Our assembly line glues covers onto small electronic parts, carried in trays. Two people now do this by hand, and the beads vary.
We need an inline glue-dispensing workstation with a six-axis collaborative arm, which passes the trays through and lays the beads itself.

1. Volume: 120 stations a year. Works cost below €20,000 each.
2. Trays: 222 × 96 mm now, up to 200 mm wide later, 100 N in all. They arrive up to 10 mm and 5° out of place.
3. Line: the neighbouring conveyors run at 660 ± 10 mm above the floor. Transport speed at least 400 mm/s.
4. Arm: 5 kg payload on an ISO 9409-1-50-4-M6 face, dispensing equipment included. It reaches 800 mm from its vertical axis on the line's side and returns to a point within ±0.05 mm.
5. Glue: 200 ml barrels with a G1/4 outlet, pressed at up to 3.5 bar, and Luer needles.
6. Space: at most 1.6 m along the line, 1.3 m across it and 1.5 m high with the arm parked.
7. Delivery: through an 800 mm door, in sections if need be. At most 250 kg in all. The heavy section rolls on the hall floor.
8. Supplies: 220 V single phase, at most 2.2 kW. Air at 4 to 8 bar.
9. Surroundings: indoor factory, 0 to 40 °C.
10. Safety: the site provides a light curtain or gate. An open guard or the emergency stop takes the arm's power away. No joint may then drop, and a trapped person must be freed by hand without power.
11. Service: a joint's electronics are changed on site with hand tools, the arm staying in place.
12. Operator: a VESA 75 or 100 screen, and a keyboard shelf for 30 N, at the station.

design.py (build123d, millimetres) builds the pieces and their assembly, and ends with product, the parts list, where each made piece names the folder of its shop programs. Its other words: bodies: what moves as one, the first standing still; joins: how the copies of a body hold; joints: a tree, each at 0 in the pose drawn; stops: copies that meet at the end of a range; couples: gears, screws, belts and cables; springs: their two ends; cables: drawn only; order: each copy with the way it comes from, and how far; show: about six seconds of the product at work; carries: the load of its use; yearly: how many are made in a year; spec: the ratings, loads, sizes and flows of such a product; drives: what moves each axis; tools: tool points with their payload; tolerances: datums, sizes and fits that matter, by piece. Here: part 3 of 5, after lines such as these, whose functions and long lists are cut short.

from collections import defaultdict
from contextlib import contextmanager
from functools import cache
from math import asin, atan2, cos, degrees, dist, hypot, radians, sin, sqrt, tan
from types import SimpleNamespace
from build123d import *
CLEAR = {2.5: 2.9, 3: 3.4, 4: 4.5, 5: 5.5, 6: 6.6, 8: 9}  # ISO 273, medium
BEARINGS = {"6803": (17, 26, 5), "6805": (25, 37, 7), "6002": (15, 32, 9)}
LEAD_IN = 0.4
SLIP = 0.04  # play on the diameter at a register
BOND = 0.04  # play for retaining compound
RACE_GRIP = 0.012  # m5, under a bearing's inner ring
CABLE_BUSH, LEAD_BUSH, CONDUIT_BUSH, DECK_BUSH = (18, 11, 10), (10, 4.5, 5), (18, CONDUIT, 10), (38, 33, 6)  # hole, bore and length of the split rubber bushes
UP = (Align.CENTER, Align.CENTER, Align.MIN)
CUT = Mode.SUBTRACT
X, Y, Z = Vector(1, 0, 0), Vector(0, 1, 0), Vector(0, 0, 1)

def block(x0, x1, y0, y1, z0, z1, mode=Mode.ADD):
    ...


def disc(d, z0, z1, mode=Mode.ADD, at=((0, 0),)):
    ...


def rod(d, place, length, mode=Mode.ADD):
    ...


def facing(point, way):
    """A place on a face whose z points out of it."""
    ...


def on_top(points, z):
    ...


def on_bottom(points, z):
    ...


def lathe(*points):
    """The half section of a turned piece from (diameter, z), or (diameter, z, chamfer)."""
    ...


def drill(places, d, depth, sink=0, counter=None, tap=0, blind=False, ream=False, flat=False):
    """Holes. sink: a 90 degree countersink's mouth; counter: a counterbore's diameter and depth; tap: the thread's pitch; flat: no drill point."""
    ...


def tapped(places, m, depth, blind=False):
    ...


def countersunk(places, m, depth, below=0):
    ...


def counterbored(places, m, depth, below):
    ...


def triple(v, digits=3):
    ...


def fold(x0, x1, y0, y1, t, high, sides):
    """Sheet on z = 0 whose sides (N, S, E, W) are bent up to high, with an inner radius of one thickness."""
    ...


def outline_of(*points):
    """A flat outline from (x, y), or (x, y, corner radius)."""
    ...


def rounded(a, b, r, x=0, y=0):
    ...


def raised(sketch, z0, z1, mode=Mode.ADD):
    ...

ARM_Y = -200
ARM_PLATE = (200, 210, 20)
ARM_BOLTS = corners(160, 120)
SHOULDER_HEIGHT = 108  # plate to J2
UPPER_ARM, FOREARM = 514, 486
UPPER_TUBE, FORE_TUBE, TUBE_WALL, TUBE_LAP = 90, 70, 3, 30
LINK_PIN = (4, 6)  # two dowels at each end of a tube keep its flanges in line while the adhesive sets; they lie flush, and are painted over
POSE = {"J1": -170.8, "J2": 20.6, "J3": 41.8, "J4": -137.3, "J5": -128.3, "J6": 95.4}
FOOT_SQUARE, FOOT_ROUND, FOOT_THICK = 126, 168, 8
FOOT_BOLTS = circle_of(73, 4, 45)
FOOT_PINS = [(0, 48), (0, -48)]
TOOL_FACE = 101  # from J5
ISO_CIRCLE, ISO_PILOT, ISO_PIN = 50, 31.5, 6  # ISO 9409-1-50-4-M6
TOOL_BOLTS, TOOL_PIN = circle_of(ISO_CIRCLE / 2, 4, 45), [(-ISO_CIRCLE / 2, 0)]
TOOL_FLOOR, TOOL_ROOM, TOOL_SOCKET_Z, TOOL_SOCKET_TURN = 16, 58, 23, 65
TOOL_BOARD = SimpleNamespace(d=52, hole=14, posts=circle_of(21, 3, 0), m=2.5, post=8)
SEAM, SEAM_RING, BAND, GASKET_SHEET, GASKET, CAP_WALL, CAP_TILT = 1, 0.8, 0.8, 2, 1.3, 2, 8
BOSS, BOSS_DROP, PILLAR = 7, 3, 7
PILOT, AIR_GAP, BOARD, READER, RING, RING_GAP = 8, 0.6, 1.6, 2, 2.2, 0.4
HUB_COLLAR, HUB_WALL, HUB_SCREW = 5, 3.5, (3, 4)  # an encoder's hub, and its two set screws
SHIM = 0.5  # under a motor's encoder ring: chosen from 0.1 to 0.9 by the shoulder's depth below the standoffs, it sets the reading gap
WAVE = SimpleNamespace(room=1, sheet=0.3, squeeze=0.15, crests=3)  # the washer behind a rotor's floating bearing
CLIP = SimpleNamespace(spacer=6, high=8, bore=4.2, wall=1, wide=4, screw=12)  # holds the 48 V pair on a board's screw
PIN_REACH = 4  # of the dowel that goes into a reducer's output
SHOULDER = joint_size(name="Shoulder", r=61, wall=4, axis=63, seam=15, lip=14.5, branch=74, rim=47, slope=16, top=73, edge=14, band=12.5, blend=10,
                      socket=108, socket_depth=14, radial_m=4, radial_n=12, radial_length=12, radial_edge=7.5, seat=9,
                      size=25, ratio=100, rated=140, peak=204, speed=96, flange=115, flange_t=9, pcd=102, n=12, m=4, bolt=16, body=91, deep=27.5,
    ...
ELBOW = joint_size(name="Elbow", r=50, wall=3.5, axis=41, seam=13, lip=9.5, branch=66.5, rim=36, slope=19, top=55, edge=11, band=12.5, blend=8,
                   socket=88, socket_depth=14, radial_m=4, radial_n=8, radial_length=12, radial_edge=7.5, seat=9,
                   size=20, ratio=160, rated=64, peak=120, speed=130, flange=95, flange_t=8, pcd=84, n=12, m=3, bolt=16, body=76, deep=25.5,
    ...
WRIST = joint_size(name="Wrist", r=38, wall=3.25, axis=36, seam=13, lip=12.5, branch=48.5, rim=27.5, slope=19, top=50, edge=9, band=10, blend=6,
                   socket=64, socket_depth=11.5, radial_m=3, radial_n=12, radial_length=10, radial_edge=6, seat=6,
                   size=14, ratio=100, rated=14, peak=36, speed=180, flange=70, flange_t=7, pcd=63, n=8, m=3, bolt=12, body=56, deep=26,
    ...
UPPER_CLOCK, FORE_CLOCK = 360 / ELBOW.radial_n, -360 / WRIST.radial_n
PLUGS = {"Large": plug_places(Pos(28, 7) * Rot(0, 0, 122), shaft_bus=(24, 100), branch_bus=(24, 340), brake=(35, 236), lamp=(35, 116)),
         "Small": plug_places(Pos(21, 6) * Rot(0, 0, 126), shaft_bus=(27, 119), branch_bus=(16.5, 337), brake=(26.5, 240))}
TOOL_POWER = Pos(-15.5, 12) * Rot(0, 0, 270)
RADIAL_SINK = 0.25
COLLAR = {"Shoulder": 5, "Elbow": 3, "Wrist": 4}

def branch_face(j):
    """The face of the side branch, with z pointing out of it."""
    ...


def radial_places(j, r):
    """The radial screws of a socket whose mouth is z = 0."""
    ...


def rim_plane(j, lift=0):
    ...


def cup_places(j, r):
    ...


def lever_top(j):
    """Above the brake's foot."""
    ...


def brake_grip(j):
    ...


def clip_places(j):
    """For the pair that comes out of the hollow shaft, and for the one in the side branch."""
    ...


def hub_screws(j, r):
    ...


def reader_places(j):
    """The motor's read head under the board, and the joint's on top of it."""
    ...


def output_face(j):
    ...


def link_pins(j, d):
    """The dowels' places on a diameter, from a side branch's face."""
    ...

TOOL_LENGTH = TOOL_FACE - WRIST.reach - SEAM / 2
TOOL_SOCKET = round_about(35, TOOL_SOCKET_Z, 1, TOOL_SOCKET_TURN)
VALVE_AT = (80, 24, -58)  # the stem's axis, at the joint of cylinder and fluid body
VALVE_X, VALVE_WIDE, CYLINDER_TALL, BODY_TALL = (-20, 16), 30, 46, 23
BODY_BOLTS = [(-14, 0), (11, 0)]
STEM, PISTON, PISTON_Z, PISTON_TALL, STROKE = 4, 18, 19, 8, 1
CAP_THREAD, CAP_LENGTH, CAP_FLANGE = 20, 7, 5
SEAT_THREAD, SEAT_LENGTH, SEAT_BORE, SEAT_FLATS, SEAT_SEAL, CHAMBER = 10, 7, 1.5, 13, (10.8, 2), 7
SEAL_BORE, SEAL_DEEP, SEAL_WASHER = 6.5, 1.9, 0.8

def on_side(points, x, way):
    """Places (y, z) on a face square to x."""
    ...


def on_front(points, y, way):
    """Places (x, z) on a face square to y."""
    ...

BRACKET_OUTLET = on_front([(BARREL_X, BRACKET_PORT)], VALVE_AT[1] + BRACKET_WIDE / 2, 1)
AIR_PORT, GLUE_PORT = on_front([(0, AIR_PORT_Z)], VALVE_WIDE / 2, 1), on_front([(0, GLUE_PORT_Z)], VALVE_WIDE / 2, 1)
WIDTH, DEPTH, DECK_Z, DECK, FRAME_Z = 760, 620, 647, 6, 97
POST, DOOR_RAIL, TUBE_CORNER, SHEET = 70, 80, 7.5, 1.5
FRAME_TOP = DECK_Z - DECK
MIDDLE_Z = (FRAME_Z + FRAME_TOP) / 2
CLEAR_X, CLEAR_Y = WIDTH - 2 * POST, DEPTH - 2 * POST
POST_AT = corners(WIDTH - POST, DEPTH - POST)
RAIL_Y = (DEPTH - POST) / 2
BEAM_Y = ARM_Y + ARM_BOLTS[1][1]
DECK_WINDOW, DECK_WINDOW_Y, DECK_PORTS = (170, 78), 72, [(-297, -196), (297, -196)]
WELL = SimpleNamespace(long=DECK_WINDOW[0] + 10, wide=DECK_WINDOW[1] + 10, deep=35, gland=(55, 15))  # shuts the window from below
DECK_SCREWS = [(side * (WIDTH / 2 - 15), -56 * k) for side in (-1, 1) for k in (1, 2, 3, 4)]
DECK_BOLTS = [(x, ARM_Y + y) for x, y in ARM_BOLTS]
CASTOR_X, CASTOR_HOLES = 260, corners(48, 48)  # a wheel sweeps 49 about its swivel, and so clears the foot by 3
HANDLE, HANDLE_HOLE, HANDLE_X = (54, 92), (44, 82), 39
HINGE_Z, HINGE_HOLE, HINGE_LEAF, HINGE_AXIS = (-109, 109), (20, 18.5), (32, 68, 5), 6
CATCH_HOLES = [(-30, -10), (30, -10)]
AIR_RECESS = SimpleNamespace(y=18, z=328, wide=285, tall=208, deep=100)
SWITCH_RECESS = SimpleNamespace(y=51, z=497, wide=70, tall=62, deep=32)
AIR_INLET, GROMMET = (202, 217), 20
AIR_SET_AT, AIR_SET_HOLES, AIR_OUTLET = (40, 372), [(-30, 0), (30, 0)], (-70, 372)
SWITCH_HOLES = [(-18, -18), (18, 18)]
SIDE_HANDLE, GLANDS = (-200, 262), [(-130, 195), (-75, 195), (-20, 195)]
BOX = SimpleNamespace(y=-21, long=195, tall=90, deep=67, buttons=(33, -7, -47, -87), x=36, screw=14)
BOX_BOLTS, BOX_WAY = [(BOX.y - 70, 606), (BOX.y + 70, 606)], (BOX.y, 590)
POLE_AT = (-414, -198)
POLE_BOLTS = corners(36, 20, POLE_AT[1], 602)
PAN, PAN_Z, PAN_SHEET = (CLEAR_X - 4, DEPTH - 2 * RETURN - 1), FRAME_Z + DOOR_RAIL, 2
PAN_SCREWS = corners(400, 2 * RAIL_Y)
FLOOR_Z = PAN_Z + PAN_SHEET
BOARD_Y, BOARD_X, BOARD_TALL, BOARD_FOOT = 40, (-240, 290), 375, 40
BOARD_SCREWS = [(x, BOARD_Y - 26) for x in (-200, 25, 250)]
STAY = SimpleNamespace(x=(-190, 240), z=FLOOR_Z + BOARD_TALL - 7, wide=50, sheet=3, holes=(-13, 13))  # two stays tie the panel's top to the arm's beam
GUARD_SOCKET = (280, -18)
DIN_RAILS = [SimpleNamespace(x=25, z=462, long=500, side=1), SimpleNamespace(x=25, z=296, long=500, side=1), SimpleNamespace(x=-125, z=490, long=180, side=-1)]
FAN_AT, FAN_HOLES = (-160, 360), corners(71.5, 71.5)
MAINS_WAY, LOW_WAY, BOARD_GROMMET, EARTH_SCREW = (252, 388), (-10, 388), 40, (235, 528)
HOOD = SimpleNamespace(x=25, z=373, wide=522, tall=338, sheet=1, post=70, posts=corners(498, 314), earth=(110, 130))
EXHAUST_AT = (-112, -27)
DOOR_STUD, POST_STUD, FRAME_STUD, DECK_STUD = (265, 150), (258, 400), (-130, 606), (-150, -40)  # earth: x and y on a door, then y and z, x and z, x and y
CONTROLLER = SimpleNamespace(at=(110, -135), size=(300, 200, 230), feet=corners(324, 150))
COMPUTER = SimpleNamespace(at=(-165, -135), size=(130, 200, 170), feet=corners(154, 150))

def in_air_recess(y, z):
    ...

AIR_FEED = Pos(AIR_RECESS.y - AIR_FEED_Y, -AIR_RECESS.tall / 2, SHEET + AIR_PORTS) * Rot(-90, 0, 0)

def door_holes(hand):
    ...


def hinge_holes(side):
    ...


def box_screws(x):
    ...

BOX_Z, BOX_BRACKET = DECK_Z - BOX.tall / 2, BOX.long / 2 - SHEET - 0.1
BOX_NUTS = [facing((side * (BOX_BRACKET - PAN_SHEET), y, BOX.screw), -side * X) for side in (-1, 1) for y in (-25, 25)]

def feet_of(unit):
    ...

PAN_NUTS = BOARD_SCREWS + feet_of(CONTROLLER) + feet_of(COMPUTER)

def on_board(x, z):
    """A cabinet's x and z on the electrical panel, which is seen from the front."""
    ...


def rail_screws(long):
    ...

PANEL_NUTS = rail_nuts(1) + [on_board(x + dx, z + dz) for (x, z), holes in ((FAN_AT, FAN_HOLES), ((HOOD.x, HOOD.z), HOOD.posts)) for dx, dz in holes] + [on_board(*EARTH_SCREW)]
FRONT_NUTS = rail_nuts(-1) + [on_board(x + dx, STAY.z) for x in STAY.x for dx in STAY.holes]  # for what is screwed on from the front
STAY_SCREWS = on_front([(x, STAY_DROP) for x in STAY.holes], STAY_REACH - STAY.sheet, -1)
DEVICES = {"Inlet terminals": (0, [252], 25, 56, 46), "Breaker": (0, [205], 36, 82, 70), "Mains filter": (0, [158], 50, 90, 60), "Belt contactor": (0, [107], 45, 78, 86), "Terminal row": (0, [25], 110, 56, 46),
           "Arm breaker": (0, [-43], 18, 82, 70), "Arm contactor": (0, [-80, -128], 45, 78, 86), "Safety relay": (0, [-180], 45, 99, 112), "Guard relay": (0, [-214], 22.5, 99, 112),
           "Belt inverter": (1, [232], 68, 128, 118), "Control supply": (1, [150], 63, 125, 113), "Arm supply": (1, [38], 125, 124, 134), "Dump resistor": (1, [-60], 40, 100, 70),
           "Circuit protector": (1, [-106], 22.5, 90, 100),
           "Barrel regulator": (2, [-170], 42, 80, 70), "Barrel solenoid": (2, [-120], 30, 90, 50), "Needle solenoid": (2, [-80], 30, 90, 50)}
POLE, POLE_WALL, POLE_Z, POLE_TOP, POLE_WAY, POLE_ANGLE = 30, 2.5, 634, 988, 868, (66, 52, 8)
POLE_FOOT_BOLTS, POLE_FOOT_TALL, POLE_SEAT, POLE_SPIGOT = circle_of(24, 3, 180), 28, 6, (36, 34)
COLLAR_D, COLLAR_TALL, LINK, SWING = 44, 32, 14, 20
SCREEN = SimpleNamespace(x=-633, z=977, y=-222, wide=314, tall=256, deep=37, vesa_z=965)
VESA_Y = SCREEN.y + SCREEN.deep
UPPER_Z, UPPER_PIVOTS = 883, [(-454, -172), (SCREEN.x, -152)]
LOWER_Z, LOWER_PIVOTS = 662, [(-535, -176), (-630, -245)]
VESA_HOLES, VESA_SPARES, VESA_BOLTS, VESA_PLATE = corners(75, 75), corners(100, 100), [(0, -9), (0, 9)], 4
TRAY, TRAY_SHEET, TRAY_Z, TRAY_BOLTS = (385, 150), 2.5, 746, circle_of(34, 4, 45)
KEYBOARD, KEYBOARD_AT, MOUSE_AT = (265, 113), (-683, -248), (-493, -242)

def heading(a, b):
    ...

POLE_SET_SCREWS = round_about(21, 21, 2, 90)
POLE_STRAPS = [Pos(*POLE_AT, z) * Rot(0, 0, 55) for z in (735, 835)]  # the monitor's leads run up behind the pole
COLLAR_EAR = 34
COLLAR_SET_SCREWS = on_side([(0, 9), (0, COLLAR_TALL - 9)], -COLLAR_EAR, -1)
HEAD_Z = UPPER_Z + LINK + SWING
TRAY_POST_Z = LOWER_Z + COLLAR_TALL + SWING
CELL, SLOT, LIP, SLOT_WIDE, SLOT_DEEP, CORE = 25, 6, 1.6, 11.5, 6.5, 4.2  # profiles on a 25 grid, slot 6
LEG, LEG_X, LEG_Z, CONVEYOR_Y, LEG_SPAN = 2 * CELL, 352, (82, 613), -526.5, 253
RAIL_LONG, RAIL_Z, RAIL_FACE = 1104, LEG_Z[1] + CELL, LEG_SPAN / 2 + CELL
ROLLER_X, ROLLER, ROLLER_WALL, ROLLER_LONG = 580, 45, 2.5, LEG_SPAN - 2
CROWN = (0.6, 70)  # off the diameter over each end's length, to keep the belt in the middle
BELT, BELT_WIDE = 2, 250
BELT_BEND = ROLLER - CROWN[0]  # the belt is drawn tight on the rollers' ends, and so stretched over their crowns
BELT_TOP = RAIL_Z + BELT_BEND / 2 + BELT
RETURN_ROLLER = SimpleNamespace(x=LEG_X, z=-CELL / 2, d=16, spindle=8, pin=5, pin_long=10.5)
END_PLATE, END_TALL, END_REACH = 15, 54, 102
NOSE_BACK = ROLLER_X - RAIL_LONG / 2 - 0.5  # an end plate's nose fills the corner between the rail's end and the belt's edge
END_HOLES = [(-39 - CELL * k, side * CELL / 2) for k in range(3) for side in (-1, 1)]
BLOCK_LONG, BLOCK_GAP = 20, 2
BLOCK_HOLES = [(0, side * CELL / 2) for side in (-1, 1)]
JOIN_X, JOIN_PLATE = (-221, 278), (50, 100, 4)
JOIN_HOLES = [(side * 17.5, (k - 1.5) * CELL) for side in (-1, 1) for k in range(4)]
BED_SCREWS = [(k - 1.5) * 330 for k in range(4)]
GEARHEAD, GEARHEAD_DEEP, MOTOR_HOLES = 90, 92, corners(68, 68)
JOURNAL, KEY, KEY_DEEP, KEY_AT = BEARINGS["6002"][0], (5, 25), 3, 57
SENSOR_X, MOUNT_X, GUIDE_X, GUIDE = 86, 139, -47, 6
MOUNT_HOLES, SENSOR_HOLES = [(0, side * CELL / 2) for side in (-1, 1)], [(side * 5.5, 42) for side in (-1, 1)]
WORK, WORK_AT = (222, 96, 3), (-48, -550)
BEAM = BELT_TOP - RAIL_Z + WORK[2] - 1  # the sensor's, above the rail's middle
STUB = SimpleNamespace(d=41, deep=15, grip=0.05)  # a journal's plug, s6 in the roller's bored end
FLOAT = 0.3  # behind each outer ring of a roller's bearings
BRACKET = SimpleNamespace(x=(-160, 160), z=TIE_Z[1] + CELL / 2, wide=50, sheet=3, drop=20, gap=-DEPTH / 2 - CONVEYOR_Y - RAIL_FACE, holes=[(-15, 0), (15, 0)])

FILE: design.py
def bearing_nose():
    """Stands in line with the rail. Its pocket is H7: the outer ring's load stands still, so it may slide in."""
    _, outside, wide = BEARINGS["6002"]
    with BuildSketch() as nose:
        Circle(END_TALL / 2)
        Rectangle(NOSE_BACK, END_TALL, align=(Align.MAX, Align.CENTER))
    raised(nose.sketch, -CELL, 0)
    drill(on_bottom([(0, 0)], -CELL), outside + 0.01, wide + FLOAT, blind=True, ream=True)


@cache
def make_end_plate():
    """About the roller's axis; z = 0 lies on the rail."""
    with BuildPart() as plate:
        with BuildSketch():
            Circle(END_TALL / 2)
            Rectangle(END_REACH, END_TALL, align=(Align.MAX, Align.CENTER))
        extrude(amount=END_PLATE)
        bearing_nose()
        drill(on_bottom([(0, 0)], -CELL), 26, BEARINGS["6002"][2] + 1.5, blind=True, ream=True)
        counterbored(on_top(END_HOLES, END_PLATE), 5, END_PLATE, 5)
    return plate.part


@cache
def make_motor_plate():
    half = GEARHEAD / 2
    with BuildPart() as plate:
        raised(outline_of((-END_REACH, -END_TALL / 2), (-half - 12, -END_TALL / 2, 9), (-half, -half, 3), (half, -half, 3), (half, half, 3), (-half, half, 3), (-half - 12, END_TALL / 2, 9), (-END_REACH, END_TALL / 2)), 0, END_PLATE)
        bearing_nose()
        drill(on_bottom([(0, 0)], -CELL), 25, CELL + END_PLATE)
        counterbored(on_top(END_HOLES, END_PLATE), 5, END_PLATE, 5)
        tapped(on_top(MOTOR_HOLES, END_PLATE), 6, END_PLATE)
    return plate.part


JACK = on_side([(0, END_PLATE / 2)], -BLOCK_LONG / 2, -1)


@cache
def make_tension_block():
    with BuildPart() as jack:
        block(-BLOCK_LONG / 2, BLOCK_LONG / 2, -END_TALL / 2, END_TALL / 2, 0, END_PLATE)
        counterbored(on_top(BLOCK_HOLES, END_PLATE), 5, END_PLATE, 5)
        tapped(JACK, 6, BLOCK_LONG)
    return jack.part


@cache
def make_joining_plate():
    with BuildPart() as plate:
        raised(rounded(*JOIN_PLATE[:2], 2), 0, JOIN_PLATE[2])
        disc(CLEAR[5], 0, JOIN_PLATE[2], CUT, JOIN_HOLES)
    return plate.part


@cache
def make_sensor_plate():
    with BuildPart() as plate:
        raised(rounded(26, 76, 2, 0, 16), 0, JOIN_PLATE[2])
        disc(CLEAR[5], 0, JOIN_PLATE[2], CUT, MOUNT_HOLES)
        with BuildSketch():
            with Locations(*SENSOR_HOLES):  # the slots set the beam's height
                SlotOverall(CLEAR[3] + 4, CLEAR[3], rotation=90)
            with Locations((0, BEAM)):
                SlotOverall(17, 7)
        extrude(amount=JOIN_PLATE[2], mode=CUT)
    return plate.part


@cache
def make_sensor_mount():
    """Takes a second sensor, or a reflector, at the front rail."""
    with BuildPart() as plate:
        raised(rounded(26, 42, 2), 0, JOIN_PLATE[2])
        disc(CLEAR[5], 0, JOIN_PLATE[2], CUT, MOUNT_HOLES)
        with BuildSketch():
            with Locations((-7, 0), (7, 0)):
                SlotOverall(13, 4, rotation=90)
        extrude(amount=JOIN_PLATE[2], mode=CUT)
    return plate.part


@cache
def make_side_guide():
    with BuildPart() as guide:
        raised(outline_of((-24, -11, 2), (24, -11, 2), (24, 4, 2), (14, 11, 4), (-14, 11, 4), (-24, 4, 2)), 0, GUIDE)
        countersunk(on_top([(0, 0)], GUIDE), 5, GUIDE)
    return guide.part


SENSOR_THREADS = on_bottom(SENSOR_HOLES, JOIN_PLATE[2])


@cache
def make_sensor():
    """Sits behind its plate and looks through the window, over the rail, at the edge of a tray."""
    face = JOIN_PLATE[2]
    with BuildPart() as sensor:
        block(-11, 11, BEAM - 6, 52, face, face + 18)
        disc(5, face, face + 0.5, CUT, [(x, BEAM) for x in (-4, 4)])
        drill(SENSOR_THREADS, 3, 8)
    return sensor.part


BED_TOP = BELT_TOP - BELT


@cache
def make_slider_bed():
    """Drawn upside down: the belt slides on z = 0."""
    with BuildPart() as bed:
        fold(-RAIL_LONG / 2, RAIL_LONG / 2, -LEG_SPAN / 2, LEG_SPAN / 2, SHEET, 22, "NS")
        for x in BED_SCREWS:
            rod(CLEAR[5], Pos(x, -LEG_SPAN / 2, BED_TOP - RAIL_Z - CELL / 2) * Rot(-90, 0, 0), LEG_SPAN, CUT)
    return bed.part


@cache
def make_roller_tube():
    bore, (less, taper) = ROLLER - 2 * ROLLER_WALL, CROWN
    with BuildPart() as roller:
        revolve(lathe((STUB.d, 0, LEAD_IN), (ROLLER - less, 0), (ROLLER, taper), (ROLLER, ROLLER_LONG - taper), (ROLLER - less, ROLLER_LONG), (STUB.d, ROLLER_LONG, LEAD_IN),
                      (STUB.d, ROLLER_LONG - STUB.deep), (bore, ROLLER_LONG - STUB.deep), (bore, STUB.deep), (STUB.d, STUB.deep)), Axis.Z)
    return roller.part


SHOULDER_Z = (LEG_SPAN - ROLLER_LONG) / 2


def journal(length):
    """z = 0 at the tube's end."""
    plug, seat = STUB.d + STUB.grip, SHOULDER_Z + BEARINGS["6002"][2]
    end = [(JOURNAL + RACE_GRIP, seat), (JOURNAL, seat + 2), (JOURNAL, SHOULDER_Z + length, 0.6)] if length > 12 else [(JOURNAL + RACE_GRIP, SHOULDER_Z + length, 0.6)]
    revolve(lathe((0, -STUB.deep), (plug, -STUB.deep, 0.3), (plug, 0, 0.3), (19.5, 0), (19.5, SHOULDER_Z), (JOURNAL + RACE_GRIP, SHOULDER_Z), *end, (0, SHOULDER_Z + length)), Axis.Z)


@cache
def make_journal():
    with BuildPart() as stub:
        journal(9.5)
    return stub.part


KEY_PLACE = Pos(0, JOURNAL / 2 - KEY_DEEP, SHOULDER_Z + KEY_AT) * Rot(-90, 0, 0) * Rot(0, 0, 90)


@cache
def make_key():
    with BuildPart() as key:  # DIN 6885 A
        with BuildSketch():
            SlotOverall(KEY[1], KEY[0])
        extrude(amount=KEY[0])
    return key.part


@cache
def make_drive_journal():
    seat = make_key()
    with BuildPart() as stub:
        journal(CELL + 47)
        add(KEY_PLACE * seat, mode=CUT)
    return stub.part


@cache
def make_return_roller():
    r = RETURN_ROLLER
    with BuildPart() as roller:
        disc(r.d, -ROLLER_LONG / 2, ROLLER_LONG / 2)
        disc(r.spindle + 0.2, -ROLLER_LONG / 2, ROLLER_LONG / 2, CUT)
    return roller.part


@cache
def make_return_spindle():
    r, half = RETURN_ROLLER, LEG_SPAN / 2 - 0.2
    with BuildPart() as spindle:
        disc(r.pin, -half - r.pin_long, half + r.pin_long)
        chamfer(spindle.edges().filter_by(GeomType.CIRCLE), 0.5)
        disc(r.spindle, -half, half)
    return spindle.part


def belt_face(out):
    """The loop that lies so far outside the belt's inner face: round the end rollers, and over the return rollers."""
    r = RETURN_ROLLER
    big, small, run = BELT_BEND / 2 + out, r.d / 2 + BELT - out, ROLLER_X - r.x
    lean = asin((big + small) / hypot(run, r.z)) - atan2(-r.z, run)
    leaves, lands = (ROLLER_X - big * sin(lean), -big * cos(lean)), (r.x + small * sin(lean), r.z + small * cos(lean))
    with BuildSketch(Plane.XZ) as loop:
        with BuildLine():
            Line((0, big), (ROLLER_X, big))
            ThreePointArc((ROLLER_X, big), (ROLLER_X + big, 0), leaves)
            Line(leaves, lands)
            RadiusArc(lands, (r.x, r.z + small), -small)
            Line((r.x, r.z + small), (0, r.z + small))
            mirror(about=Plane.YZ)
        make_face()
    return loop.sketch


@cache
def make_belt():
    outside, inside = belt_face(BELT), belt_face(0)
    with BuildPart() as belt:
        extrude(outside, BELT_WIDE / 2, both=True)
        extrude(inside, BELT_WIDE / 2, both=True, mode=CUT)
    return belt.part


@cache
def make_gearmotor():
    """Right-angle head about its hollow shaft, z = 0 on the motor plate; the motor lies toward -x."""
    half = GEARHEAD / 2
    with BuildPart() as motor:
        raised(rounded(GEARHEAD, GEARHEAD - 4, 3), 0, GEARHEAD_DEEP)
        with BuildSketch(Plane.YZ.offset(-half - 4)):
            with Locations((0, 48)):
                RectangleRounded(81, 86, 3)
        extrude(amount=-209)
        block(-half - 5, -half + 1, -36, 36, 12, 84)
        block(-158, -105, -16, 20, 90, 130)  # terminal box
        disc(42, GEARHEAD_DEEP, GEARHEAD_DEEP + 3)
        with Locations(*[(x * 1.1, y * 1.1, 70) for x, y in MOTOR_HOLES]):
            Box(20, 20, 30, align=UP, mode=CUT)
        disc(CLEAR[6], 0, GEARHEAD_DEEP, CUT, MOTOR_HOLES)
        disc(30.4, 0, 80, CUT)
    return motor.part


@cache
def make_hollow_shaft():
    with BuildPart() as shaft:
        disc(30, 0.5, 79.5)
        disc(JOURNAL + SLIP, 0, 80, CUT)
        block(-KEY[0] / 2, KEY[0] / 2, 0, JOURNAL / 2 + 2.3, 0, 80, CUT)
    return shaft.part


@cache
def make_workpiece():
    long, wide, thick = WORK
    with BuildPart() as work:
        raised(rounded(long, wide, 4), 0, thick)
        with Locations((0, 0, thick)):
            with GridLocations(26, 28, 8, 3):
                Box(22, 24, 1.6, mode=CUT)
    return work.part


# ---------------------------------------------------------------- where every copy stands, and how it gets there
PLACES, BODIES, STANDARD = defaultdict(list), defaultdict(list, frame=[]), {}
JOINS, JOINTS, COUPLES, DRIVES, STOPS, CABLES = [], [], [], [], [], []
BENCHES = [[]]  # the order of assembly, and above it the groups that are being built aside
SCREW_NAMES = {"ISO4762": "Cap screw", "ISO7380": "Button screw", "ISO10642": "Countersunk screw", "ISO4026": "Set screw"}


def axis_of(at):
    return Plane(at).z_dir


def spot(at, x=0, y=0, z=0):
    return (at * Pos(x, y, z)).position


def frame_at(origin, x, z):
    return Location(Plane(origin, x_dir=x, z_dir=z))


def stand(name, at, body):
    PLACES[name].append(at)
    BODIES[body].append(f"{name}-{len(PLACES[name])}")
    return BODIES[body][-1]

def bring(copies, way=None, travel=60, before=None, **words):
    """before: the move that comes first, where something is in the straight way."""
    if before:
        words["path"] = [triple(Vector(way) * travel), triple(before)]
    elif way:
        words.update({"from": triple(way, 6), "travel": round(travel, 1)})
    BENCHES[-1].append({"put": copies, **words})


def put(name, at, body="frame", side=1, travel=60, way=None, **words):
    """One copy. It comes along its own z (side 1 or -1), or is the first on the bench (side 0)."""
    copy = stand(name, at, body)
    bring([copy], way or (side * axis_of(at) if side else None), travel, **words)
    return copy


def put_all(name, places, body="frame", side=1, travel=60, before=None):
    """Copies that come along their own z; those that come the same way share a step."""
    steps = defaultdict(list)
    for at in places:
        steps[tuple(triple(side * axis_of(at), 6))].append(stand(name, at, body))
    for way, copies in steps.items():
        bring(copies, way, travel, before)
    return [copy for copies in steps.values() for copy in copies]


def screws(standard, m, length, at, places, body="frame", sunk=0, before=None, travel=None, lock=False, strong=False):
    """All screws in what moves have a patch of thread lock. strong: class 12.9."""
    name = f"{SCREW_NAMES[standard]} M{m}x{length}" + " 12.9" * strong + ", thread lock" * (lock or body != "frame")
    STANDARD[name] = {"bought": f"{standard} M{m}x{length}" + " 12.9" * strong}
    return put_all(name, [at * p * Pos(0, 0, -sunk) for p in places], body, travel=travel or length + 2, before=before)


def dowels(d, length, places, body="frame", side=1, travel=15):
    STANDARD[f"Dowel {d}x{length:g}"] = {"bought": f"ISO2338 {d}x{length:g}"}
    return put_all(f"Dowel {d}x{length:g}", places, body, side, travel)


def join(how, copy, *others):
    JOINS.extend([copy, other, how] for other in others)


@contextmanager
def aside(name, way, travel, before=None):
    """What is put meanwhile is built on the bench, and then comes as one."""
    BENCHES.append([])
    yield
    steps = BENCHES.pop()
    for word in ("from", "travel"):
        steps[0].pop(word, None)
    BENCHES[-1].append({"group": name, "steps": steps})
    bring(["@" + name], way, travel, before)


def hinge(name, on, moves, at, axis, **words):
    JOINTS.append({"name": name, "type": "hinge", "on": on, "moves": moves, "at": triple(at), "axis": triple(axis, 6), **words})


def bearing(name, at, fixed, turning, side, travel):
    rings = [stand(f"Bearing {name} outer ring", at, fixed), stand(f"Bearing {name} inner ring", at, turning)]
    bring(rings, side * axis_of(at), travel)
    return rings


def clinch(sheet, at, places):
    join("press", sheet, *put_all("Clinch nut M4", [at * p for p in places], travel=5))


def line_hole(piece, at, body="frame", side=1, name="Cable bush"):
    join("press", piece, put(name, at, body, side, 14))


def fit_straps(tube, d, places, body="frame"):
    join("press", tube, *[put(f"Strap {d}", at, body, 0, in_place="opened") for at in places])


def weld_stud(piece, at, body="frame", name="Earth stud"):
    join("weld", piece, put(name, at, body, travel=10))


def levelling_foot(name, x, y, travel):
    bring([stand(part, Pos(x, y, 0), "frame") for part in (name, f"{name} pad")], -Z, travel)


def earth_lug(at, body="frame"):
    put("Earth lug", at * Pos(0, 0, 1), body, travel=10)
    put("Nut M4", at * Pos(0, 0, 1.8), body, travel=8)


# ---------------------------------------------------------------- the cabinet, put together
LEFT_WALL, RIGHT_WALL = frame_at((-WIDTH / 2, 0, MIDDLE_Z), Y, X), frame_at((WIDTH / 2, 0, MIDDLE_Z), -Y, -X)
AIR_WALL, SWITCH_WALL = (frame_at((SHEET + r.deep - WIDTH / 2, r.y, r.z), -Y, -X) for r in (AIR_RECESS, SWITCH_RECESS))
PANEL = frame_at((0, BOARD_Y, FLOOR_Z), X, -Y)
ORIGIN = Pos(0, 0, 0)
LINTELS = {side: Pos(0, side * RAIL_Y, FRAME_TOP - DOOR_RAIL / 2) * Rot(0, 0, 90 + 90 * side) for side in (-1, 1)}
DOOR_WALLS = {side: frame_at((0, side * DEPTH / 2, MIDDLE_Z), side * X, -side * Y) for side in (-1, 1)}
# The earth studs, whose leads leave along their y
DOOR_EARTHS = {(sy, hand): wall * Pos(hand * DOOR_STUD[0], DOOR_STUD[1], SHEET) * Rot(0, 0, 180) for sy, wall in DOOR_WALLS.items() for hand in (1, -1)}
POST_EARTHS = {(sx, sy): frame_at((sx * CLEAR_X / 2, sy * POST_STUD[0], POST_STUD[1]), sx * Y, -sx * X) for sx in (-1, 1) for sy in (-1, 1)}
MAINS_HOOD = frame_at((HOOD.x, BOARD_Y + 2 * HOOD.post + HOOD.sheet, HOOD.z), X, -Y)
HOOD_EARTH = MAINS_HOOD * Pos(*HOOD.earth, HOOD.sheet) * Rot(0, 0, 90)
WELL_GLAND = Pos(WELL.gland[0], DECK_WINDOW_Y + WELL.gland[1], FRAME_TOP - WELL.deep + SHEET)
STAND_STUDS = on_front([(x, BRACKET.z) for x in BRACKET.x], -DEPTH / 2, -1)
FRAME_EARTH, DECK_EARTH = frame_at((FRAME_STUD[0], BEAM_Y + POST / 2, FRAME_STUD[1]), X, Y), frame_at((*DECK_STUD, FRAME_TOP), -X, -Z)


def weld_frame():
    walls = {}
    for sx, hand, wall in ((-1, "Left", LEFT_WALL), (1, "Right", RIGHT_WALL)):
        if sx > 0:
            across = [put("Sill", Pos(0, sy * RAIL_Y, FRAME_Z + DOOR_RAIL / 2), way=X) for sy in (-1, 1)] + [put("Lintel", at, way=X) for at in LINTELS.values()]
            beam = put("Arm beam", Pos(0, BEAM_Y, FRAME_TOP - POST / 2), way=X)
        with aside(f"{hand} side", X if sx > 0 else None, 60):
            x = sx * (WIDTH - POST) / 2
            sill, posts = put("Side sill", Pos(x, 0, FRAME_Z + POST / 2) * Rot(0, 0, 90)), []
            for sy in (-1, 1):
                posts.append(put("Post", frame_at((x, sy * RAIL_Y, MIDDLE_Z), -sx * sy * Z, sy * Y)))
                join("weld", posts[-1], sill, put("Foot plug", Pos(x, sy * RAIL_Y, FRAME_Z), side=-1, travel=20))
            rail = put(f"{hand} rail", Pos(x, 0, FRAME_TOP - POST / 2) * Rot(0, 0, 90), travel=80)
            panel = put(f"{hand} panel", wall, side=-1, travel=30)
            join("weld", rail, *posts)
            join("weld", panel, *posts, rail, sill)
            if sx < 0:
                join("weld", panel, put("Air recess", AIR_WALL, side=-1), put("Switch recess", SWITCH_WALL, side=-1))
        walls[sx] = posts, rail
    for posts, rail in walls.values():
        join("weld", rail, beam)
        for k, post in enumerate(posts):
            join("weld", post, across[k], across[k + 2])
    for x, y in DECK_BOLTS:
        join("weld", across[2] if y < ARM_Y else beam, put("Weld bush", Pos(x, y, FRAME_TOP), travel=20))
    for (sx, sy), at in POST_EARTHS.items():
        weld_stud(walls[sx][0][sy > 0], at)
    weld_stud(beam, FRAME_EARTH)
    for at in STAND_STUDS:
        weld_stud(across[2], at, name="Stand stud")
    for sx in (-1, 1):
        for sy in (-1, 1):
            castor = Pos(sx * CASTOR_X, sy * RAIL_Y, FRAME_Z) * Rot(0, 0, 90 - 90 * sx)
            put("Castor", castor, side=-1, travel=20)
            screws("ISO4762", 6, 10, castor, on_bottom(CASTOR_HOLES, -2))
    for x, y in POST_AT:
        levelling_foot("Cabinet foot", x, y, 40)


def fit_out_walls():
    air_set = AIR_WALL * Pos(*in_air_recess(*AIR_SET_AT), SHEET)
    put("Air set", air_set, travel=110)
    screws("ISO7380", 5, 10, air_set, on_bottom(AIR_SET_HOLES, -SHEET))
    put("Main switch", SWITCH_WALL * Pos(0, 0, SHEET), travel=80)
    screws("ISO7380", 4, 6, SWITCH_WALL, on_bottom(SWITCH_HOLES, 0))
    holes = [("Left panel-1", LEFT_WALL * Pos(AIR_INLET[0], AIR_INLET[1] - MIDDLE_Z))] + [("Air recess-1", AIR_WALL * at) for at in (Pos(*in_air_recess(*AIR_OUTLET)), AIR_FEED)]
    for sheet, at in holes:
        join("snap", sheet, put("Grommet", at * Pos(0, 0, SHEET), travel=8))
    for x, way in ((WIDTH / 2, X), (CLEAR_X / 2, -X)):
        line_hole("Right rail-1", facing((x, *BOX_WAY), way) * Pos(0, 0, -CABLE_BUSH[2]))
    for at in (*POST_EARTHS.values(), FRAME_EARTH):
        earth_lug(at)
    glands = [(-y, z - MIDDLE_Z) for y, z in GLANDS]
    put_all("Cable gland", [RIGHT_WALL * p for p in on_bottom(glands, 0)], travel=12)
    put_all("Gland nut", [RIGHT_WALL * p for p in on_top(glands, SHEET)], travel=12)
    join("snap", put("Flush handle", RIGHT_WALL * Pos(-SIDE_HANDLE[0], SIDE_HANDLE[1] - MIDDLE_Z) * Rot(180, 0, 0), travel=20), "Right panel-1")

    bracket, box = frame_at((WIDTH / 2, BOX.y, BOX_Z), Y, X), frame_at((WIDTH / 2 + BOX.deep, BOX.y, BOX_Z), -Y, -X)
    with aside("Bracket", X, 60):
        clinch(put("Box bracket", bracket), bracket, BOX_NUTS)
    screws("ISO7380", 5, 8, bracket, on_top([(y - BOX.y, z - BOX_Z) for y, z in BOX_BOLTS], 2))
    with aside("Buttons", X, 40):
        put("Button box", box)
        for name, y in zip(BUTTONS, BOX.buttons):
            at = box * Pos(BOX.y - y, BOX.tall / 2, BOX.deep - BOX.x) * Rot(-90, 0, 0)
            put(name, at, travel=36)
            put("Button nut", at * Pos(0, 0, -SHEET) * Rot(180, 0, 0), travel=33)
    screws("ISO7380", 4, 6, box, box_screws(BOX.long / 2))


def on_panel(x, z, side=1):
    """A place on the electrical panel's rear, or with side -1 on its front."""
    return frame_at((x, BOARD_Y - PAN_SHEET * (side < 0), z), -side * X, side * Y)


PANEL_EARTH = on_panel(*EARTH_SCREW) * Rot(0, 0, -90)


def fit_out_inside():
    pan = Pos(0, 0, PAN_Z)
    with aside("Electrics", Z, 6, -DEPTH * Y):
        clinch(put("Floor pan", pan), pan, on_bottom(PAN_NUTS, 0))
        line_hole("Floor pan-1", pan * Pos(*EXHAUST_AT, (PAN_SHEET - LEAD_BUSH[2]) / 2), name="Lead bush")
        with aside("Panel", Z, 60):
            clinch(put("Electrical panel", PANEL), PANEL, on_top(PANEL_NUTS, PAN_SHEET) + on_bottom(FRONT_NUTS, 0))
            join("snap", "Electrical panel-1", *put_all("Panel grommet", [PANEL * Pos(*on_board(*way), PAN_SHEET) for way in (MAINS_WAY, LOW_WAY)], travel=10))
        screws("ISO7380", 4, 8, pan, on_top(BOARD_SCREWS, 2 * PAN_SHEET))
        rails = []
        for rail in DIN_RAILS:
            at = on_panel(rail.x, rail.z, rail.side)
            rails.append(put(f"DIN rail {rail.long}", at))
            screws("ISO7380", 4, 6, at, on_top(rail_screws(rail.long), 1))
        for name, (row, xs, *_) in DEVICES.items():
            join("snap", rails[row], *put_all(name, [on_panel(x, DIN_RAILS[row].z, DIN_RAILS[row].side) for x in xs], travel=10))
        put("Fan", on_panel(*FAN_AT))
        screws("ISO7380", 4, 30, on_panel(*FAN_AT), on_top(FAN_HOLES, 25))
        put("Earth lug", PANEL_EARTH)
        screws("ISO7380", 4, 6, PANEL_EARTH, [Pos(0, 0, 0.8)])
        for z in (0, HOOD.post):
            put_all(f"Standoff M4x{HOOD.post}", [on_panel(HOOD.x, HOOD.z) * p for p in on_top(HOOD.posts, z)], travel=10)
        with aside("Hood", Y, 2 * HOOD.post + 5):
            clinch(put("Mains hood", MAINS_HOOD), MAINS_HOOD, on_bottom([HOOD.earth], 0))
            put("Earth lug", HOOD_EARTH, travel=10)
            screws("ISO7380", 4, 6, HOOD_EARTH, [Pos(0, 0, 0.8)])
        screws("ISO7380", 4, 8, MAINS_HOOD, on_bottom(HOOD.posts, 0))
        for name, unit in (("Motion controller", CONTROLLER), ("Vision computer", COMPUTER)):
            put(name, Pos(*unit.at, FLOOR_Z))
            screws("ISO7380", 4, 8, pan, on_top(feet_of(unit), PAN_SHEET + 2))
    for x, y in PAN_SCREWS:
        screws("ISO7380", 5, 8, pan, [Pos(x, y, PAN_SHEET)], before=y / 4 * Y, travel=32)
    put("Guard socket", pan * on_bottom([GUARD_SOCKET], 0)[0], travel=110, before=200 * X)
    put("Gland nut", pan * Pos(*GUARD_SOCKET, PAN_SHEET), travel=32, before=-DEPTH * Y)
    for x in STAY.x:
        stay = Pos(x, BEAM_Y, FRAME_TOP - POST) * Rot(0, 180, 0)
        put("Panel stay", stay, way=(0, -80, -12), travel=1, before=-DEPTH * Y)
        screws("ISO7380", 5, 10, stay, on_top([(dx, 0) for dx in STAY.holes], STAY.sheet), before=-DEPTH * Y, travel=25)
        screws("ISO7380", 4, 8, stay, STAY_SCREWS)
    for lintel in LINTELS.values():
        at = lintel * Pos(0, 0, -DOOR_RAIL / 2)
        put("Door catch", at, side=-1, travel=5)
        screws("ISO7380", 4, 10, at, on_bottom(CATCH_HOLES, -4))
    with aside("Top", Z, 60):
        weld_stud(put("Deck", Pos(0, 0, FRAME_TOP)), DECK_EARTH)
        join("weld", "Deck-1", put("Window well", Pos(0, DECK_WINDOW_Y, FRAME_TOP - WELL.deep), side=-1, travel=20))
        earth_lug(DECK_EARTH)
        put("Conduit gland", WELL_GLAND, travel=12)
        put("Gland nut", WELL_GLAND * on_bottom([(0, 0)], -SHEET)[0], travel=12)
        line_hole("Deck-1", Pos(*DECK_PORTS[0], FRAME_TOP), name="Deck bush")
    screws("ISO10642", 5, 12, ORIGIN, on_top(DECK_SCREWS, DECK_Z))


DOOR_SWING = {-1: 99, 1: 180}  # the front doors open to the conveyor's legs


def door_name(side, hand):
    return f"{'rear' if side > 0 else 'front'} {'left' if hand > 0 else 'right'} door"


def hang_doors():
    for n, (sy, wall) in enumerate(DOOR_WALLS.items()):
        for hand, name in ((1, "Left door"), (-1, "Right door")):
            body = door_name(sy, hand)
            hinges = [wall * Pos(hand * CLEAR_X / 2, z) * (Rot(0, 180, 0) if hand > 0 else Rot(180, 0, 0)) for z in HINGE_Z]
            with aside(body, sy * Y, 30):
                leaf = put(name, wall, body)
                weld_stud(leaf, DOOR_EARTHS[sy, hand], body)
                earth_lug(DOOR_EARTHS[sy, hand], body)
                join("snap", put("Flush handle", wall * Pos(hand * HANDLE_X, 0) * Rot(180, 0, 0), body, travel=20), leaf)
                for at in hinges:
                    bring([stand("Hinge frame leaf", at, "frame"), stand("Hinge door leaf", at, body)], sy * Y, 20)
                    screws("ISO10642", 5, 12, at, hinge_holes(1), body)
                put_all("Nut M5", [wall * p for p in on_top(door_holes(hand), SHEET)], body, travel=8)
            for at in hinges:
                screws("ISO10642", 5, 10, at, hinge_holes(-1))
            hinge(body, "frame", body, spot(hinges[0], z=HINGE_AXIS), -hand * Z, range=[0, DOOR_SWING[sy]], holds_by="hand")  # shut, the catch's magnet holds it
            STOPS.append({"joint": body, "at": 0, "between": [leaf, f"Door catch-{n + 1}"]})


# ---------------------------------------------------------------- the operator station, put together
def build_station():
    bracket, foot = frame_at((-WIDTH / 2, POLE_AT[1], POLE_Z), -Y, -Z), Pos(*POLE_AT, POLE_Z)
    put("Pole bracket", bracket, way=-X, travel=30)
    screws("ISO7380", 6, 16, ORIGIN, on_side(POLE_BOLTS, -WIDTH / 2 - 8, -1))
    put("Pole foot", foot)
    screws("ISO4762", 5, 16, foot, on_bottom(POLE_FOOT_BOLTS, -8))
    pole = put("Pole", foot * Pos(0, 0, POLE_SEAT))
    screws("ISO4026", 6, 6, foot, POLE_SET_SCREWS, lock=True)
    for name, arm, z, pivots in (("Lower collar", "Tray arm", LOWER_Z + COLLAR_TALL, LOWER_PIVOTS), ("Upper collar", "Monitor arm", UPPER_Z + LINK, UPPER_PIVOTS)):
        at = Pos(*POLE_AT, z) * Rot(0, 0, heading(POLE_AT, pivots[0])) * (Rot(180, 0, 0) if name == "Lower collar" else Pos(0, 0, -LINK))
        put(name, at, way=Z, travel=POLE_TOP - z + 40)
        screws("ISO4026", 6, 20, at, COLLAR_SET_SCREWS, sunk=COLLAR_EAR - POLE / 2 - 20)
        put(arm, Pos(*pivots[0], z) * Rot(0, 0, heading(*pivots)))
        screws("ISO4762", 8, 25, ORIGIN, on_top(pivots[:1], z + SWING - 8.5), lock=True)  # slackened to swing the arm
    join("press", put("Pole plug", Pos(*POLE_AT, POLE_TOP), travel=14), pole)
    fit_straps(pole, POLE, POLE_STRAPS)

    tray = Pos(*LOWER_PIVOTS[1], TRAY_Z)
    put("Tray post", Pos(*LOWER_PIVOTS[1], TRAY_POST_Z), travel=20)
    screws("ISO4762", 8, 25, ORIGIN, on_bottom(LOWER_PIVOTS[1:], TRAY_POST_Z - SWING + 8.5), lock=True)
    shelf = put("Tray", tray, travel=20)
    screws("ISO10642", 3, 10, tray, on_top(TRAY_BOLTS, TRAY_SHEET))
    plate, screen = frame_at((SCREEN.x, VESA_Y + VESA_PLATE, SCREEN.vesa_z), X, -Y), frame_at((SCREEN.x, SCREEN.y, SCREEN.z), X, -Y)
    with aside("Display", Z, 30):
        put("Monitor head", Pos(*UPPER_PIVOTS[1], HEAD_Z) * Rot(0, 0, -90))
        put("VESA plate", plate)
        screws("ISO10642", 4, 12, plate, on_top(VESA_BOLTS, VESA_PLATE))
        bring([stand("Monitor", screen, "frame"), stand("Monitor screen", screen, "frame")], -Y, 20)
        screws("ISO7380", 4, 10, plate, on_bottom(VESA_HOLES, 0))
    screws("ISO4762", 8, 25, ORIGIN, on_bottom(UPPER_PIVOTS[1:], HEAD_Z - SWING + 8.5), lock=True)
    for name, at in (("Keyboard", KEYBOARD_AT), ("Mouse", MOUSE_AT)):
        join("rests", put(name, Pos(*at, TRAY_Z + TRAY_SHEET), travel=20), shelf)


# ---------------------------------------------------------------- the arm, put together
LINKS = ["frame", "shoulder", "upper arm", "forearm", "wrist 1", "wrist 2", "tool"]
SIDE_STEP = {j.name: j.branch + SEAM / 2 + j.reach for j in (SHOULDER, WRIST)}  # from axis to axis
# Frames where a shell's axis and its branch's cross
F1 = Pos(0, ARM_Y, DECK_Z + ARM_PLATE[2] + SHOULDER_HEIGHT) * Rot(0, 0, POSE["J1"])
F2 = F1 * Pos(SIDE_STEP["Shoulder"], 0, 0) * Rot(0, 90, 0) * Rot(0, 0, 180 + POSE["J2"])
F3 = F2 * Pos(UPPER_ARM, 0, 0) * Rot(180 + UPPER_CLOCK, 0, 0) * Rot(0, 0, 180)
FOREARM_FRAME = F3 * Pos(0, 0, -2 * ELBOW.reach) * Rot(180, 0, 0) * Rot(0, 0, POSE["J3"])
F4 = FOREARM_FRAME * Pos(FOREARM, 0, 0) * Rot(FORE_CLOCK, 0, 0) * Rot(0, 0, 180)
F5 = F4 * Pos(0, 0, -SIDE_STEP["Wrist"]) * Rot(0, 0, POSE["J4"]) * Rot(0, -90, 0)
F6 = F5 * Pos(0, 0, -SIDE_STEP["Wrist"]) * Rot(0, 0, POSE["J5"]) * Rot(0, -90, 0)
TOOL = F6 * Pos(0, 0, -TOOL_FACE) * Rot(0, 0, POSE["J6"])


def shell_at(j, crossing, link, **more):
    at = crossing * Pos(0, 0, -j.axis)
    return SimpleNamespace(j=j, at=at, link=link, mouth=at * branch_face(j), **more)


J1, J2, J3, J4, J5, J6 = AXES = [shell_at(j, crossing, LINKS[case], name=f"J{n + 1}", out_link=LINKS[out], on=LINKS[n], moves=LINKS[n + 1]) for n, (j, crossing, case, out) in
                                 enumerate([(SHOULDER, F1, 1, 0), (SHOULDER, F2, 2, 1), (ELBOW, F3, 2, 3), (WRIST, F4, 3, 4), (WRIST, F5, 4, 5), (WRIST, F6, 5, 6)])]
FOREARM_SHELL = shell_at(ELBOW, FOREARM_FRAME, "forearm", name="Forearm")
# The frame of what each reducer's output carries
J1.out = J1.at * Rot(0, 0, -POSE["J1"])
J3.out = FOREARM_SHELL.at * Pos(0, 0, -2 * ELBOW.seam) * Rot(180, 0, 0)
J6.out = J6.at * Rot(0, 0, POSE["J6"])
for unit, socket in ((J2, J1), (J4, J5), (J5, J6)):
    unit.out = socket.mouth * Pos(0, 0, unit.j.seam + SEAM / 2)
# The conduit's straps, on the far side of each link
UPPER_STRAPS, FORE_STRAPS = ([u.mouth * Pos(0, 0, z) * Rot(0, 0, turn) for z in places] for u, turn, places in ((J2, 50, (170, 270)), (FOREARM_SHELL, 0, (130, 250))))
ELBOW_GAP = 20  # the forearm folds to within this angle of the upper arm
# The controller's limits. J6 turns as far as the barrel clears the wrist; in this cell the other axes stop sooner too, before deck or pole
RANGES = {"J3": (ELBOW_GAP, 360 - ELBOW_GAP), "J6": (50, 295)}


def build_drive(u):
    """Reducer, motor, brake and motor encoder make one cartridge, which goes into the shell from the front."""
    j, at, size, rotor, up = u.j, u.at, u.j.name, f"{u.name} rotor", axis_of(u.at)
    u.shell = put(f"{size} housing", at, u.link)
    with aside(f"{u.name} cartridge", -up, j.back_z + lever_top(j) + j.lip + 5):
        _, output, wave = parts = [stand(f"{size} reducer housing", at, u.link), stand(f"{size} reducer output", u.out, u.out_link), stand(f"{size} wave generator", at, rotor)]
        bring(parts)
        shaft = put(f"{size} rotor shaft", at, rotor, travel=j.stack + 10)
        screws("ISO4026", 3, j.set_screw, at, j.set_screws, rotor, (j.rotor_bore - BOND - j.stub) / 2 - j.set_screw, travel=10)
        magnets = put(f"{size} rotor", at * Pos(0, 0, j.stack_z), rotor, travel=j.shaft_end - j.deep)
        with aside(f"{u.name} stator", up, j.shaft_end - j.deep + PILOT + 2):
            cup = put(f"{size} motor cup", at, u.link)
            stator, _ = coils = [stand(f"{size} {name}", at * Pos(0, 0, j.stack_z), u.link) for name in ("stator", "windings")]
            bring(coils, -up, 40)
        screws("ISO10642", 3, 8, at, cup_places(j, j.body / 2 - 0.2), u.link, RADIAL_SINK)
        _, inner = bearing(j.bearing, at * Pos(0, 0, j.bearing_z), u.link, rotor, 1, j.shaft_end - j.floor_z)  # pressed on by its inner ring
        put(f"Wave washer {j.bearing}", at * Pos(0, 0, j.back_z - WAVE.room), u.link, travel=j.post)
        brake = [stand(f"{size} {name}", at * Pos(0, 0, j.back_z), body) for name, body in (("brake", u.link), ("brake disc", rotor))]
        bring(brake, up, j.post)  # its disc floats on the shaft's flats
        screws("ISO4762", j.small_m, j.brake_bolt, at, on_top(j.brake_bolts, j.back_z + brake_grip(j)), u.link)
        put(f"{j.board} ring shim", at * Pos(0, 0, j.shaft_end - RING - SHIM), rotor, travel=5)
        ring = put(f"{j.board} encoder ring", at * Pos(0, 0, j.shaft_end - RING), rotor, travel=5)
    screws("ISO4762", j.m, j.bolt, at, on_bottom(j.flange_bolts, -j.flange_t), u.link)
    join("press", shaft, inner, ring)  # the ring comes off with a puller, and the brake after it
    join("glue", shaft, wave, magnets)
    join("glue", cup, stator)

    put_all(f"Standoff M{j.small_m}x{j.post}", [at * p for p in on_top(j.posts, j.back_z)], u.link, travel=8)
    with aside(f"{u.name} board", up, 70):
        board = put(f"{j.board} drive board", at * Pos(0, 0, j.board_z), u.link)
        join("solder", board, *put_all("Encoder read head", [at * p for p in reader_places(j)], u.link, travel=5))
        for name, place in PLUGS[j.board].items():
            if name != "lamp" or u is J3:
                piece = "Power plug" if "power" in name else f"{j.board} motor plug" if name == "motor" else "Signal plug" if "bus" in name else f"{name.title()} plug"
                join("solder", board, put(piece, at * Pos(0, 0, j.board_z + BOARD) * place, u.link, travel=8))
        put(f"{j.board} tail bush", at * Pos(0, 0, j.board_z), u.link, travel=5)
    screws("ISO4762", j.small_m, 6, at, on_top(j.posts[1:2], j.board_z + BOARD), u.link)
    clips = clip_places(j).values()
    join("clamp", board, *put_all(f"Wire clip M{j.small_m}", [at * p for p in clips], u.link, travel=20))  # each by its screw
    screws("ISO4762", j.small_m, CLIP.screw, at, clips, u.link, -CLIP.spacer)

    axis = -up if u is J3 else up
    hinge(u.name, u.on, u.moves, at.position, axis, range=[round(end - POSE[u.name], 1) for end in RANGES.get(u.name, (-360, 360))])
    hinge(rotor, u.link, rotor, at.position, axis)
    COUPLES.append({"follows": rotor, "drive": u.name, "ratio": j.ratio if u.link == u.moves else -j.ratio, "between": [wave, output], "unit": True})
    DRIVES.append({"joint": u.name, "by": [stator, magnets], "rated": j.rated, "peak": j.peak, "speed": j.speed, "brake": True})


def zero_frame(u):
    """The frame of the cable tube and the encoder's hub: the set screws look out over the shell's low side."""
    return u.at * Rot(0, 0, 180)


def prepare_output(u, carrier):
    """Gives what the reducer's output carries its dowel, and the cable tube that runs back through the rotor."""
    j = u.j
    long = 2 * ((PIN_REACH - j.out - output_face(j)) // 2)
    join("press", carrier, *dowels(j.out_m, long, [u.out * p for p in on_top(j.output_pin, PIN_REACH - j.out - long)], u.out_link))
    join("press", put(f"{j.name} cable tube", zero_frame(u), u.out_link, travel=20), carrier)


def finish_output(u):
    """The screws pass the torque by friction: at 0.15 and 6 kN in an M4, or 3.4 in an M3, 460, 270 and 69 N m by size, against the brakes' 200, 112 and 30."""
    j, hub = u.j, zero_frame(u) * Pos(0, 0, u.j.ring_z)
    screws("ISO4762", j.out_m, j.out_bolt, u.out, on_bottom(j.output_bolts, output_face(j)), u.out_link, lock=True, strong=True)
    with aside(f"{u.name} encoder", axis_of(u.at), 12):
        join("glue", put(f"{j.board} encoder hub", hub, u.out_link), put(f"{j.board} encoder ring", hub, u.out_link, -1, 5))
    screws("ISO4026", *HUB_SCREW, hub, hub_screws(j, j.tube / 2 + HUB_SCREW[1]), u.out_link, lock=True)  # the controller then learns the joint's zero


def build_module(u):
    j = u.j
    build_drive(u)
    if u is J1:
        put("Shoulder seam ring", u.out * Pos(0, 0, -j.seam - SEAM_RING / 2), u.out_link, -1, 10)
    with aside(f"{u.name} output", -axis_of(u.at), j.tube_end + 35):
        prepare_output(u, put("Base foot" if u is J1 else f"{j.name} output flange", u.out, u.out_link))
    finish_output(u)
    if u is not J1:
        put(f"{j.name} seam ring", u.out * Pos(0, 0, -j.seam - SEAM_RING / 2), u.out_link, -1, 15)


def close_seam(u):
    j = u.j
    screws("ISO10642", j.radial_m, j.radial_length, u.mouth, radial_places(j, j.branch_r - BAND), u.link, RADIAL_SINK)
    join("press", u.shell, put(f"{j.name} band", u.mouth * Pos(0, 0, 0.1 - j.band), u.link, 0, in_place="opened"))  # it grips by its own stretch


def build_tube(name, d, root, tip, flanges, clock):
    ends = root.mouth, tip.mouth * Rot(0, 0, clock)
    with aside(name, axis_of(root.mouth), 18):
        first = put(flanges[0], ends[0], root.link)
        tube = put(name, root.mouth * Pos(0, 0, COLLAR[root.j.name]), root.link, travel=TUBE_LAP + 5)
        last = put(flanges[1], ends[1], root.link, -1, TUBE_LAP + 5)
        join("glue", tube, first, last)
        for flange, u, end in zip((first, last), (root, tip), ends):
            join("press", flange, *put_all("Link dowel", [end * p * Pos(0, 0, -LINK_PIN[1] - 0.1) for p in link_pins(u.j, d)], root.link, travel=8))
    close_seam(root)


def build_arm():
    plate = Pos(0, ARM_Y, DECK_Z)
    base = put("Arm plate", plate)
    screws("ISO4762", 8, 30, plate, on_top(ARM_BOLTS, ARM_PLATE[2] - 9), lock=True)
    put("Base socket", plate * Pos(0, 0, ARM_PLATE[2]), travel=25)
    put("Base plug", plate, side=-1, travel=125, before=-200 * Y)
    join("press", base, *dowels(6, 20, [plate * p for p in on_top(FOOT_PINS, ARM_PLATE[2] - 12)]))
    with aside("J1", Z, 15):
        build_module(J1)
    for x, y in FOOT_BOLTS:
        screws("ISO4762", 8, 20, plate, [Pos(x, y, ARM_PLATE[2] + FOOT_THICK)], before=Vector(x, y), lock=True)
    with aside("J2", axis_of(J1.mouth), 20):
        build_module(J2)
    close_seam(J1)
    build_tube("Upper arm tube", UPPER_TUBE, J2, J3, ("Shoulder tube flange", "Upper elbow flange"), UPPER_CLOCK)
    with aside("J3", -axis_of(J3.mouth), 18):
        build_drive(J3)
        with aside("Forearm shell", -axis_of(J3.at), ELBOW.tube_end + 35):
            FOREARM_SHELL.shell = put("Elbow housing", FOREARM_SHELL.at, "forearm")
            hub = put("Elbow hub", J3.out, "forearm", travel=20)
            screws("ISO4762", ELBOW.m, 12, J3.out, on_top(ELBOW.flange_bolts, -ELBOW.out), "forearm")
            lamp = put("Lamp ring", J3.out, "forearm", travel=10)
            join("glue", lamp, FOREARM_SHELL.shell, put("LED strip", J3.out * Pos(0, 0, -15.5), "forearm", travel=10))
            prepare_output(J3, hub)
        finish_output(J3)
    close_seam(J3)
    build_tube("Forearm tube", FORE_TUBE, FOREARM_SHELL, J4, ("Fore elbow flange", "Wrist tube flange"), FORE_CLOCK)
    for u in (J4, J5, J6):
        with aside(u.name, -axis_of(u.mouth), 15):
            build_module(u)
        close_seam(u)
    with aside("Tool end", -axis_of(TOOL), 15):
        flange = put("Tool flange", TOOL, "tool")
        join("press", flange, *dowels(ISO_PIN, 14, [TOOL * Pos(*TOOL_PIN[0], -7)], "tool", -1, 10))
        put("Tool socket", TOOL * TOOL_SOCKET[0] * Pos(0, 0, -0.6), "tool", travel=10)
        put_all(f"Standoff M{TOOL_BOARD.m}x{TOOL_BOARD.post}", [TOOL * p for p in on_top(TOOL_BOARD.posts, TOOL_FLOOR)], "tool", travel=8)
        board = TOOL * Pos(0, 0, TOOL_FLOOR + TOOL_BOARD.post)
        with aside("Tool electronics", axis_of(TOOL), 35):
            join("solder", put("Tool board", board, "tool"), put("Power plug", board * Pos(0, 0, BOARD) * TOOL_POWER, "tool", travel=8))
        screws("ISO4762", TOOL_BOARD.m, 6, TOOL, on_top(TOOL_BOARD.posts, TOOL_FLOOR + TOOL_BOARD.post + BOARD), "tool")
    close_seam(SimpleNamespace(j=WRIST, mouth=TOOL * Pos(0, 0, TOOL_LENGTH), link="tool", shell=flange))
    fit_straps("Upper arm tube-1", UPPER_TUBE, UPPER_STRAPS, J2.link)
    fit_straps("Forearm tube-1", FORE_TUBE, FORE_STRAPS, FOREARM_SHELL.link)
    for u in (*AXES, FOREARM_SHELL):  # the caps go on when the cables are plugged in
        put(f"{u.j.name} gasket", u.at * Location(rim_plane(u.j)), u.link, way=axis_of(u.at), travel=40)
        put(f"{u.j.name} cap", u.at, u.link, travel=45)
        screws("ISO4762", 3, 12, u.at, [Pos(x, y, z + PILLAR) for x, y, z in u.j.cap_bolts], u.link, before={"J2": 600 * (Z - Y), "J5": 600 * Y}.get(u.name), travel=55 if u is J2 else 35)


# ---------------------------------------------------------------- the head, put together
VALVE = TOOL * Pos(*VALVE_AT)

FITTINGS = {name: at * frame_at(port[0].position, way, Y) for name, at, port, way in (("air", VALVE, AIR_PORT, -X), ("glue", VALVE, GLUE_PORT, X), ("barrel", TOOL, BRACKET_OUTLET, X))}


def build_valve():
    put("Valve cylinder", VALVE, "tool")
    with aside("Stem", axis_of(VALVE), 70):
        stem = put("Valve stem", VALVE, "stem")
        join("glue", stem, put("Valve piston", VALVE * Pos(0, 0, PISTON_Z), "stem", travel=10))
        put("Piston seal", VALVE * Pos(0, 0, PISTON_Z + 4), "stem", 0, in_place="opened")  # O-rings are stretched into their grooves
    put("Stem seal", VALVE * Pos(0, 0, SEAL_DEEP / 2), "tool", -1, 22)
    with aside("Fluid body", -axis_of(VALVE), 22):
        put("Valve body", VALVE, "tool")
        put("Stem seal", VALVE * Pos(0, 0, -SEAL_WASHER - SEAL_DEEP / 2 - 0.05), "tool", travel=6)
        put("Seal washer", VALVE * Pos(0, 0, -SEAL_WASHER - 0.05), "tool", travel=6)
    screws("ISO4762", 3, 25, VALVE, on_bottom(BODY_BOLTS, 4 - BODY_TALL), "tool")
    with aside("Seat", -axis_of(VALVE), 10):
        seat = put("Valve seat", VALVE * Pos(0, 0, -BODY_TALL), "tool")
        put("Seat seal", VALVE * Pos(0, 0, SEAT_SEAL[1] / 2 - BODY_TALL), "tool", 0, in_place="opened")
    put("Valve spring", VALVE * Pos(0, 0, PISTON_Z + PISTON_TALL), "tool", travel=22)
    put("Valve cap", VALVE * Pos(0, 0, CYLINDER_TALL), "tool", travel=10)
    put("Lock nut M6", VALVE * Pos(0, 0, CYLINDER_TALL + CAP_FLANGE), "tool", travel=5)
    put("Stroke screw", VALVE * Pos(0, 0, PISTON_Z + PISTON_TALL + STROKE + 30), "tool", travel=32)
    put("Air fitting", FITTINGS["air"], "tool", travel=6)
    put("Glue fitting", FITTINGS["glue"], "tool", travel=6)
    JOINTS.append({"name": "valve", "type": "slide", "on": "tool", "moves": "stem", "at": triple(VALVE.position), "axis": triple(axis_of(VALVE), 6), "range": [0, STROKE]})
    STOPS.extend([{"joint": "valve", "at": 0, "between": [stem, seat]}, {"joint": "valve", "at": STROKE, "between": [stem, "Stroke screw-1"]}])
    DRIVES.append({"joint": "valve", "by": ["Valve cylinder-1", "Valve piston-1"], "rated": 120, "peak": 190, "speed": 200})  # at 5 and 8 bar
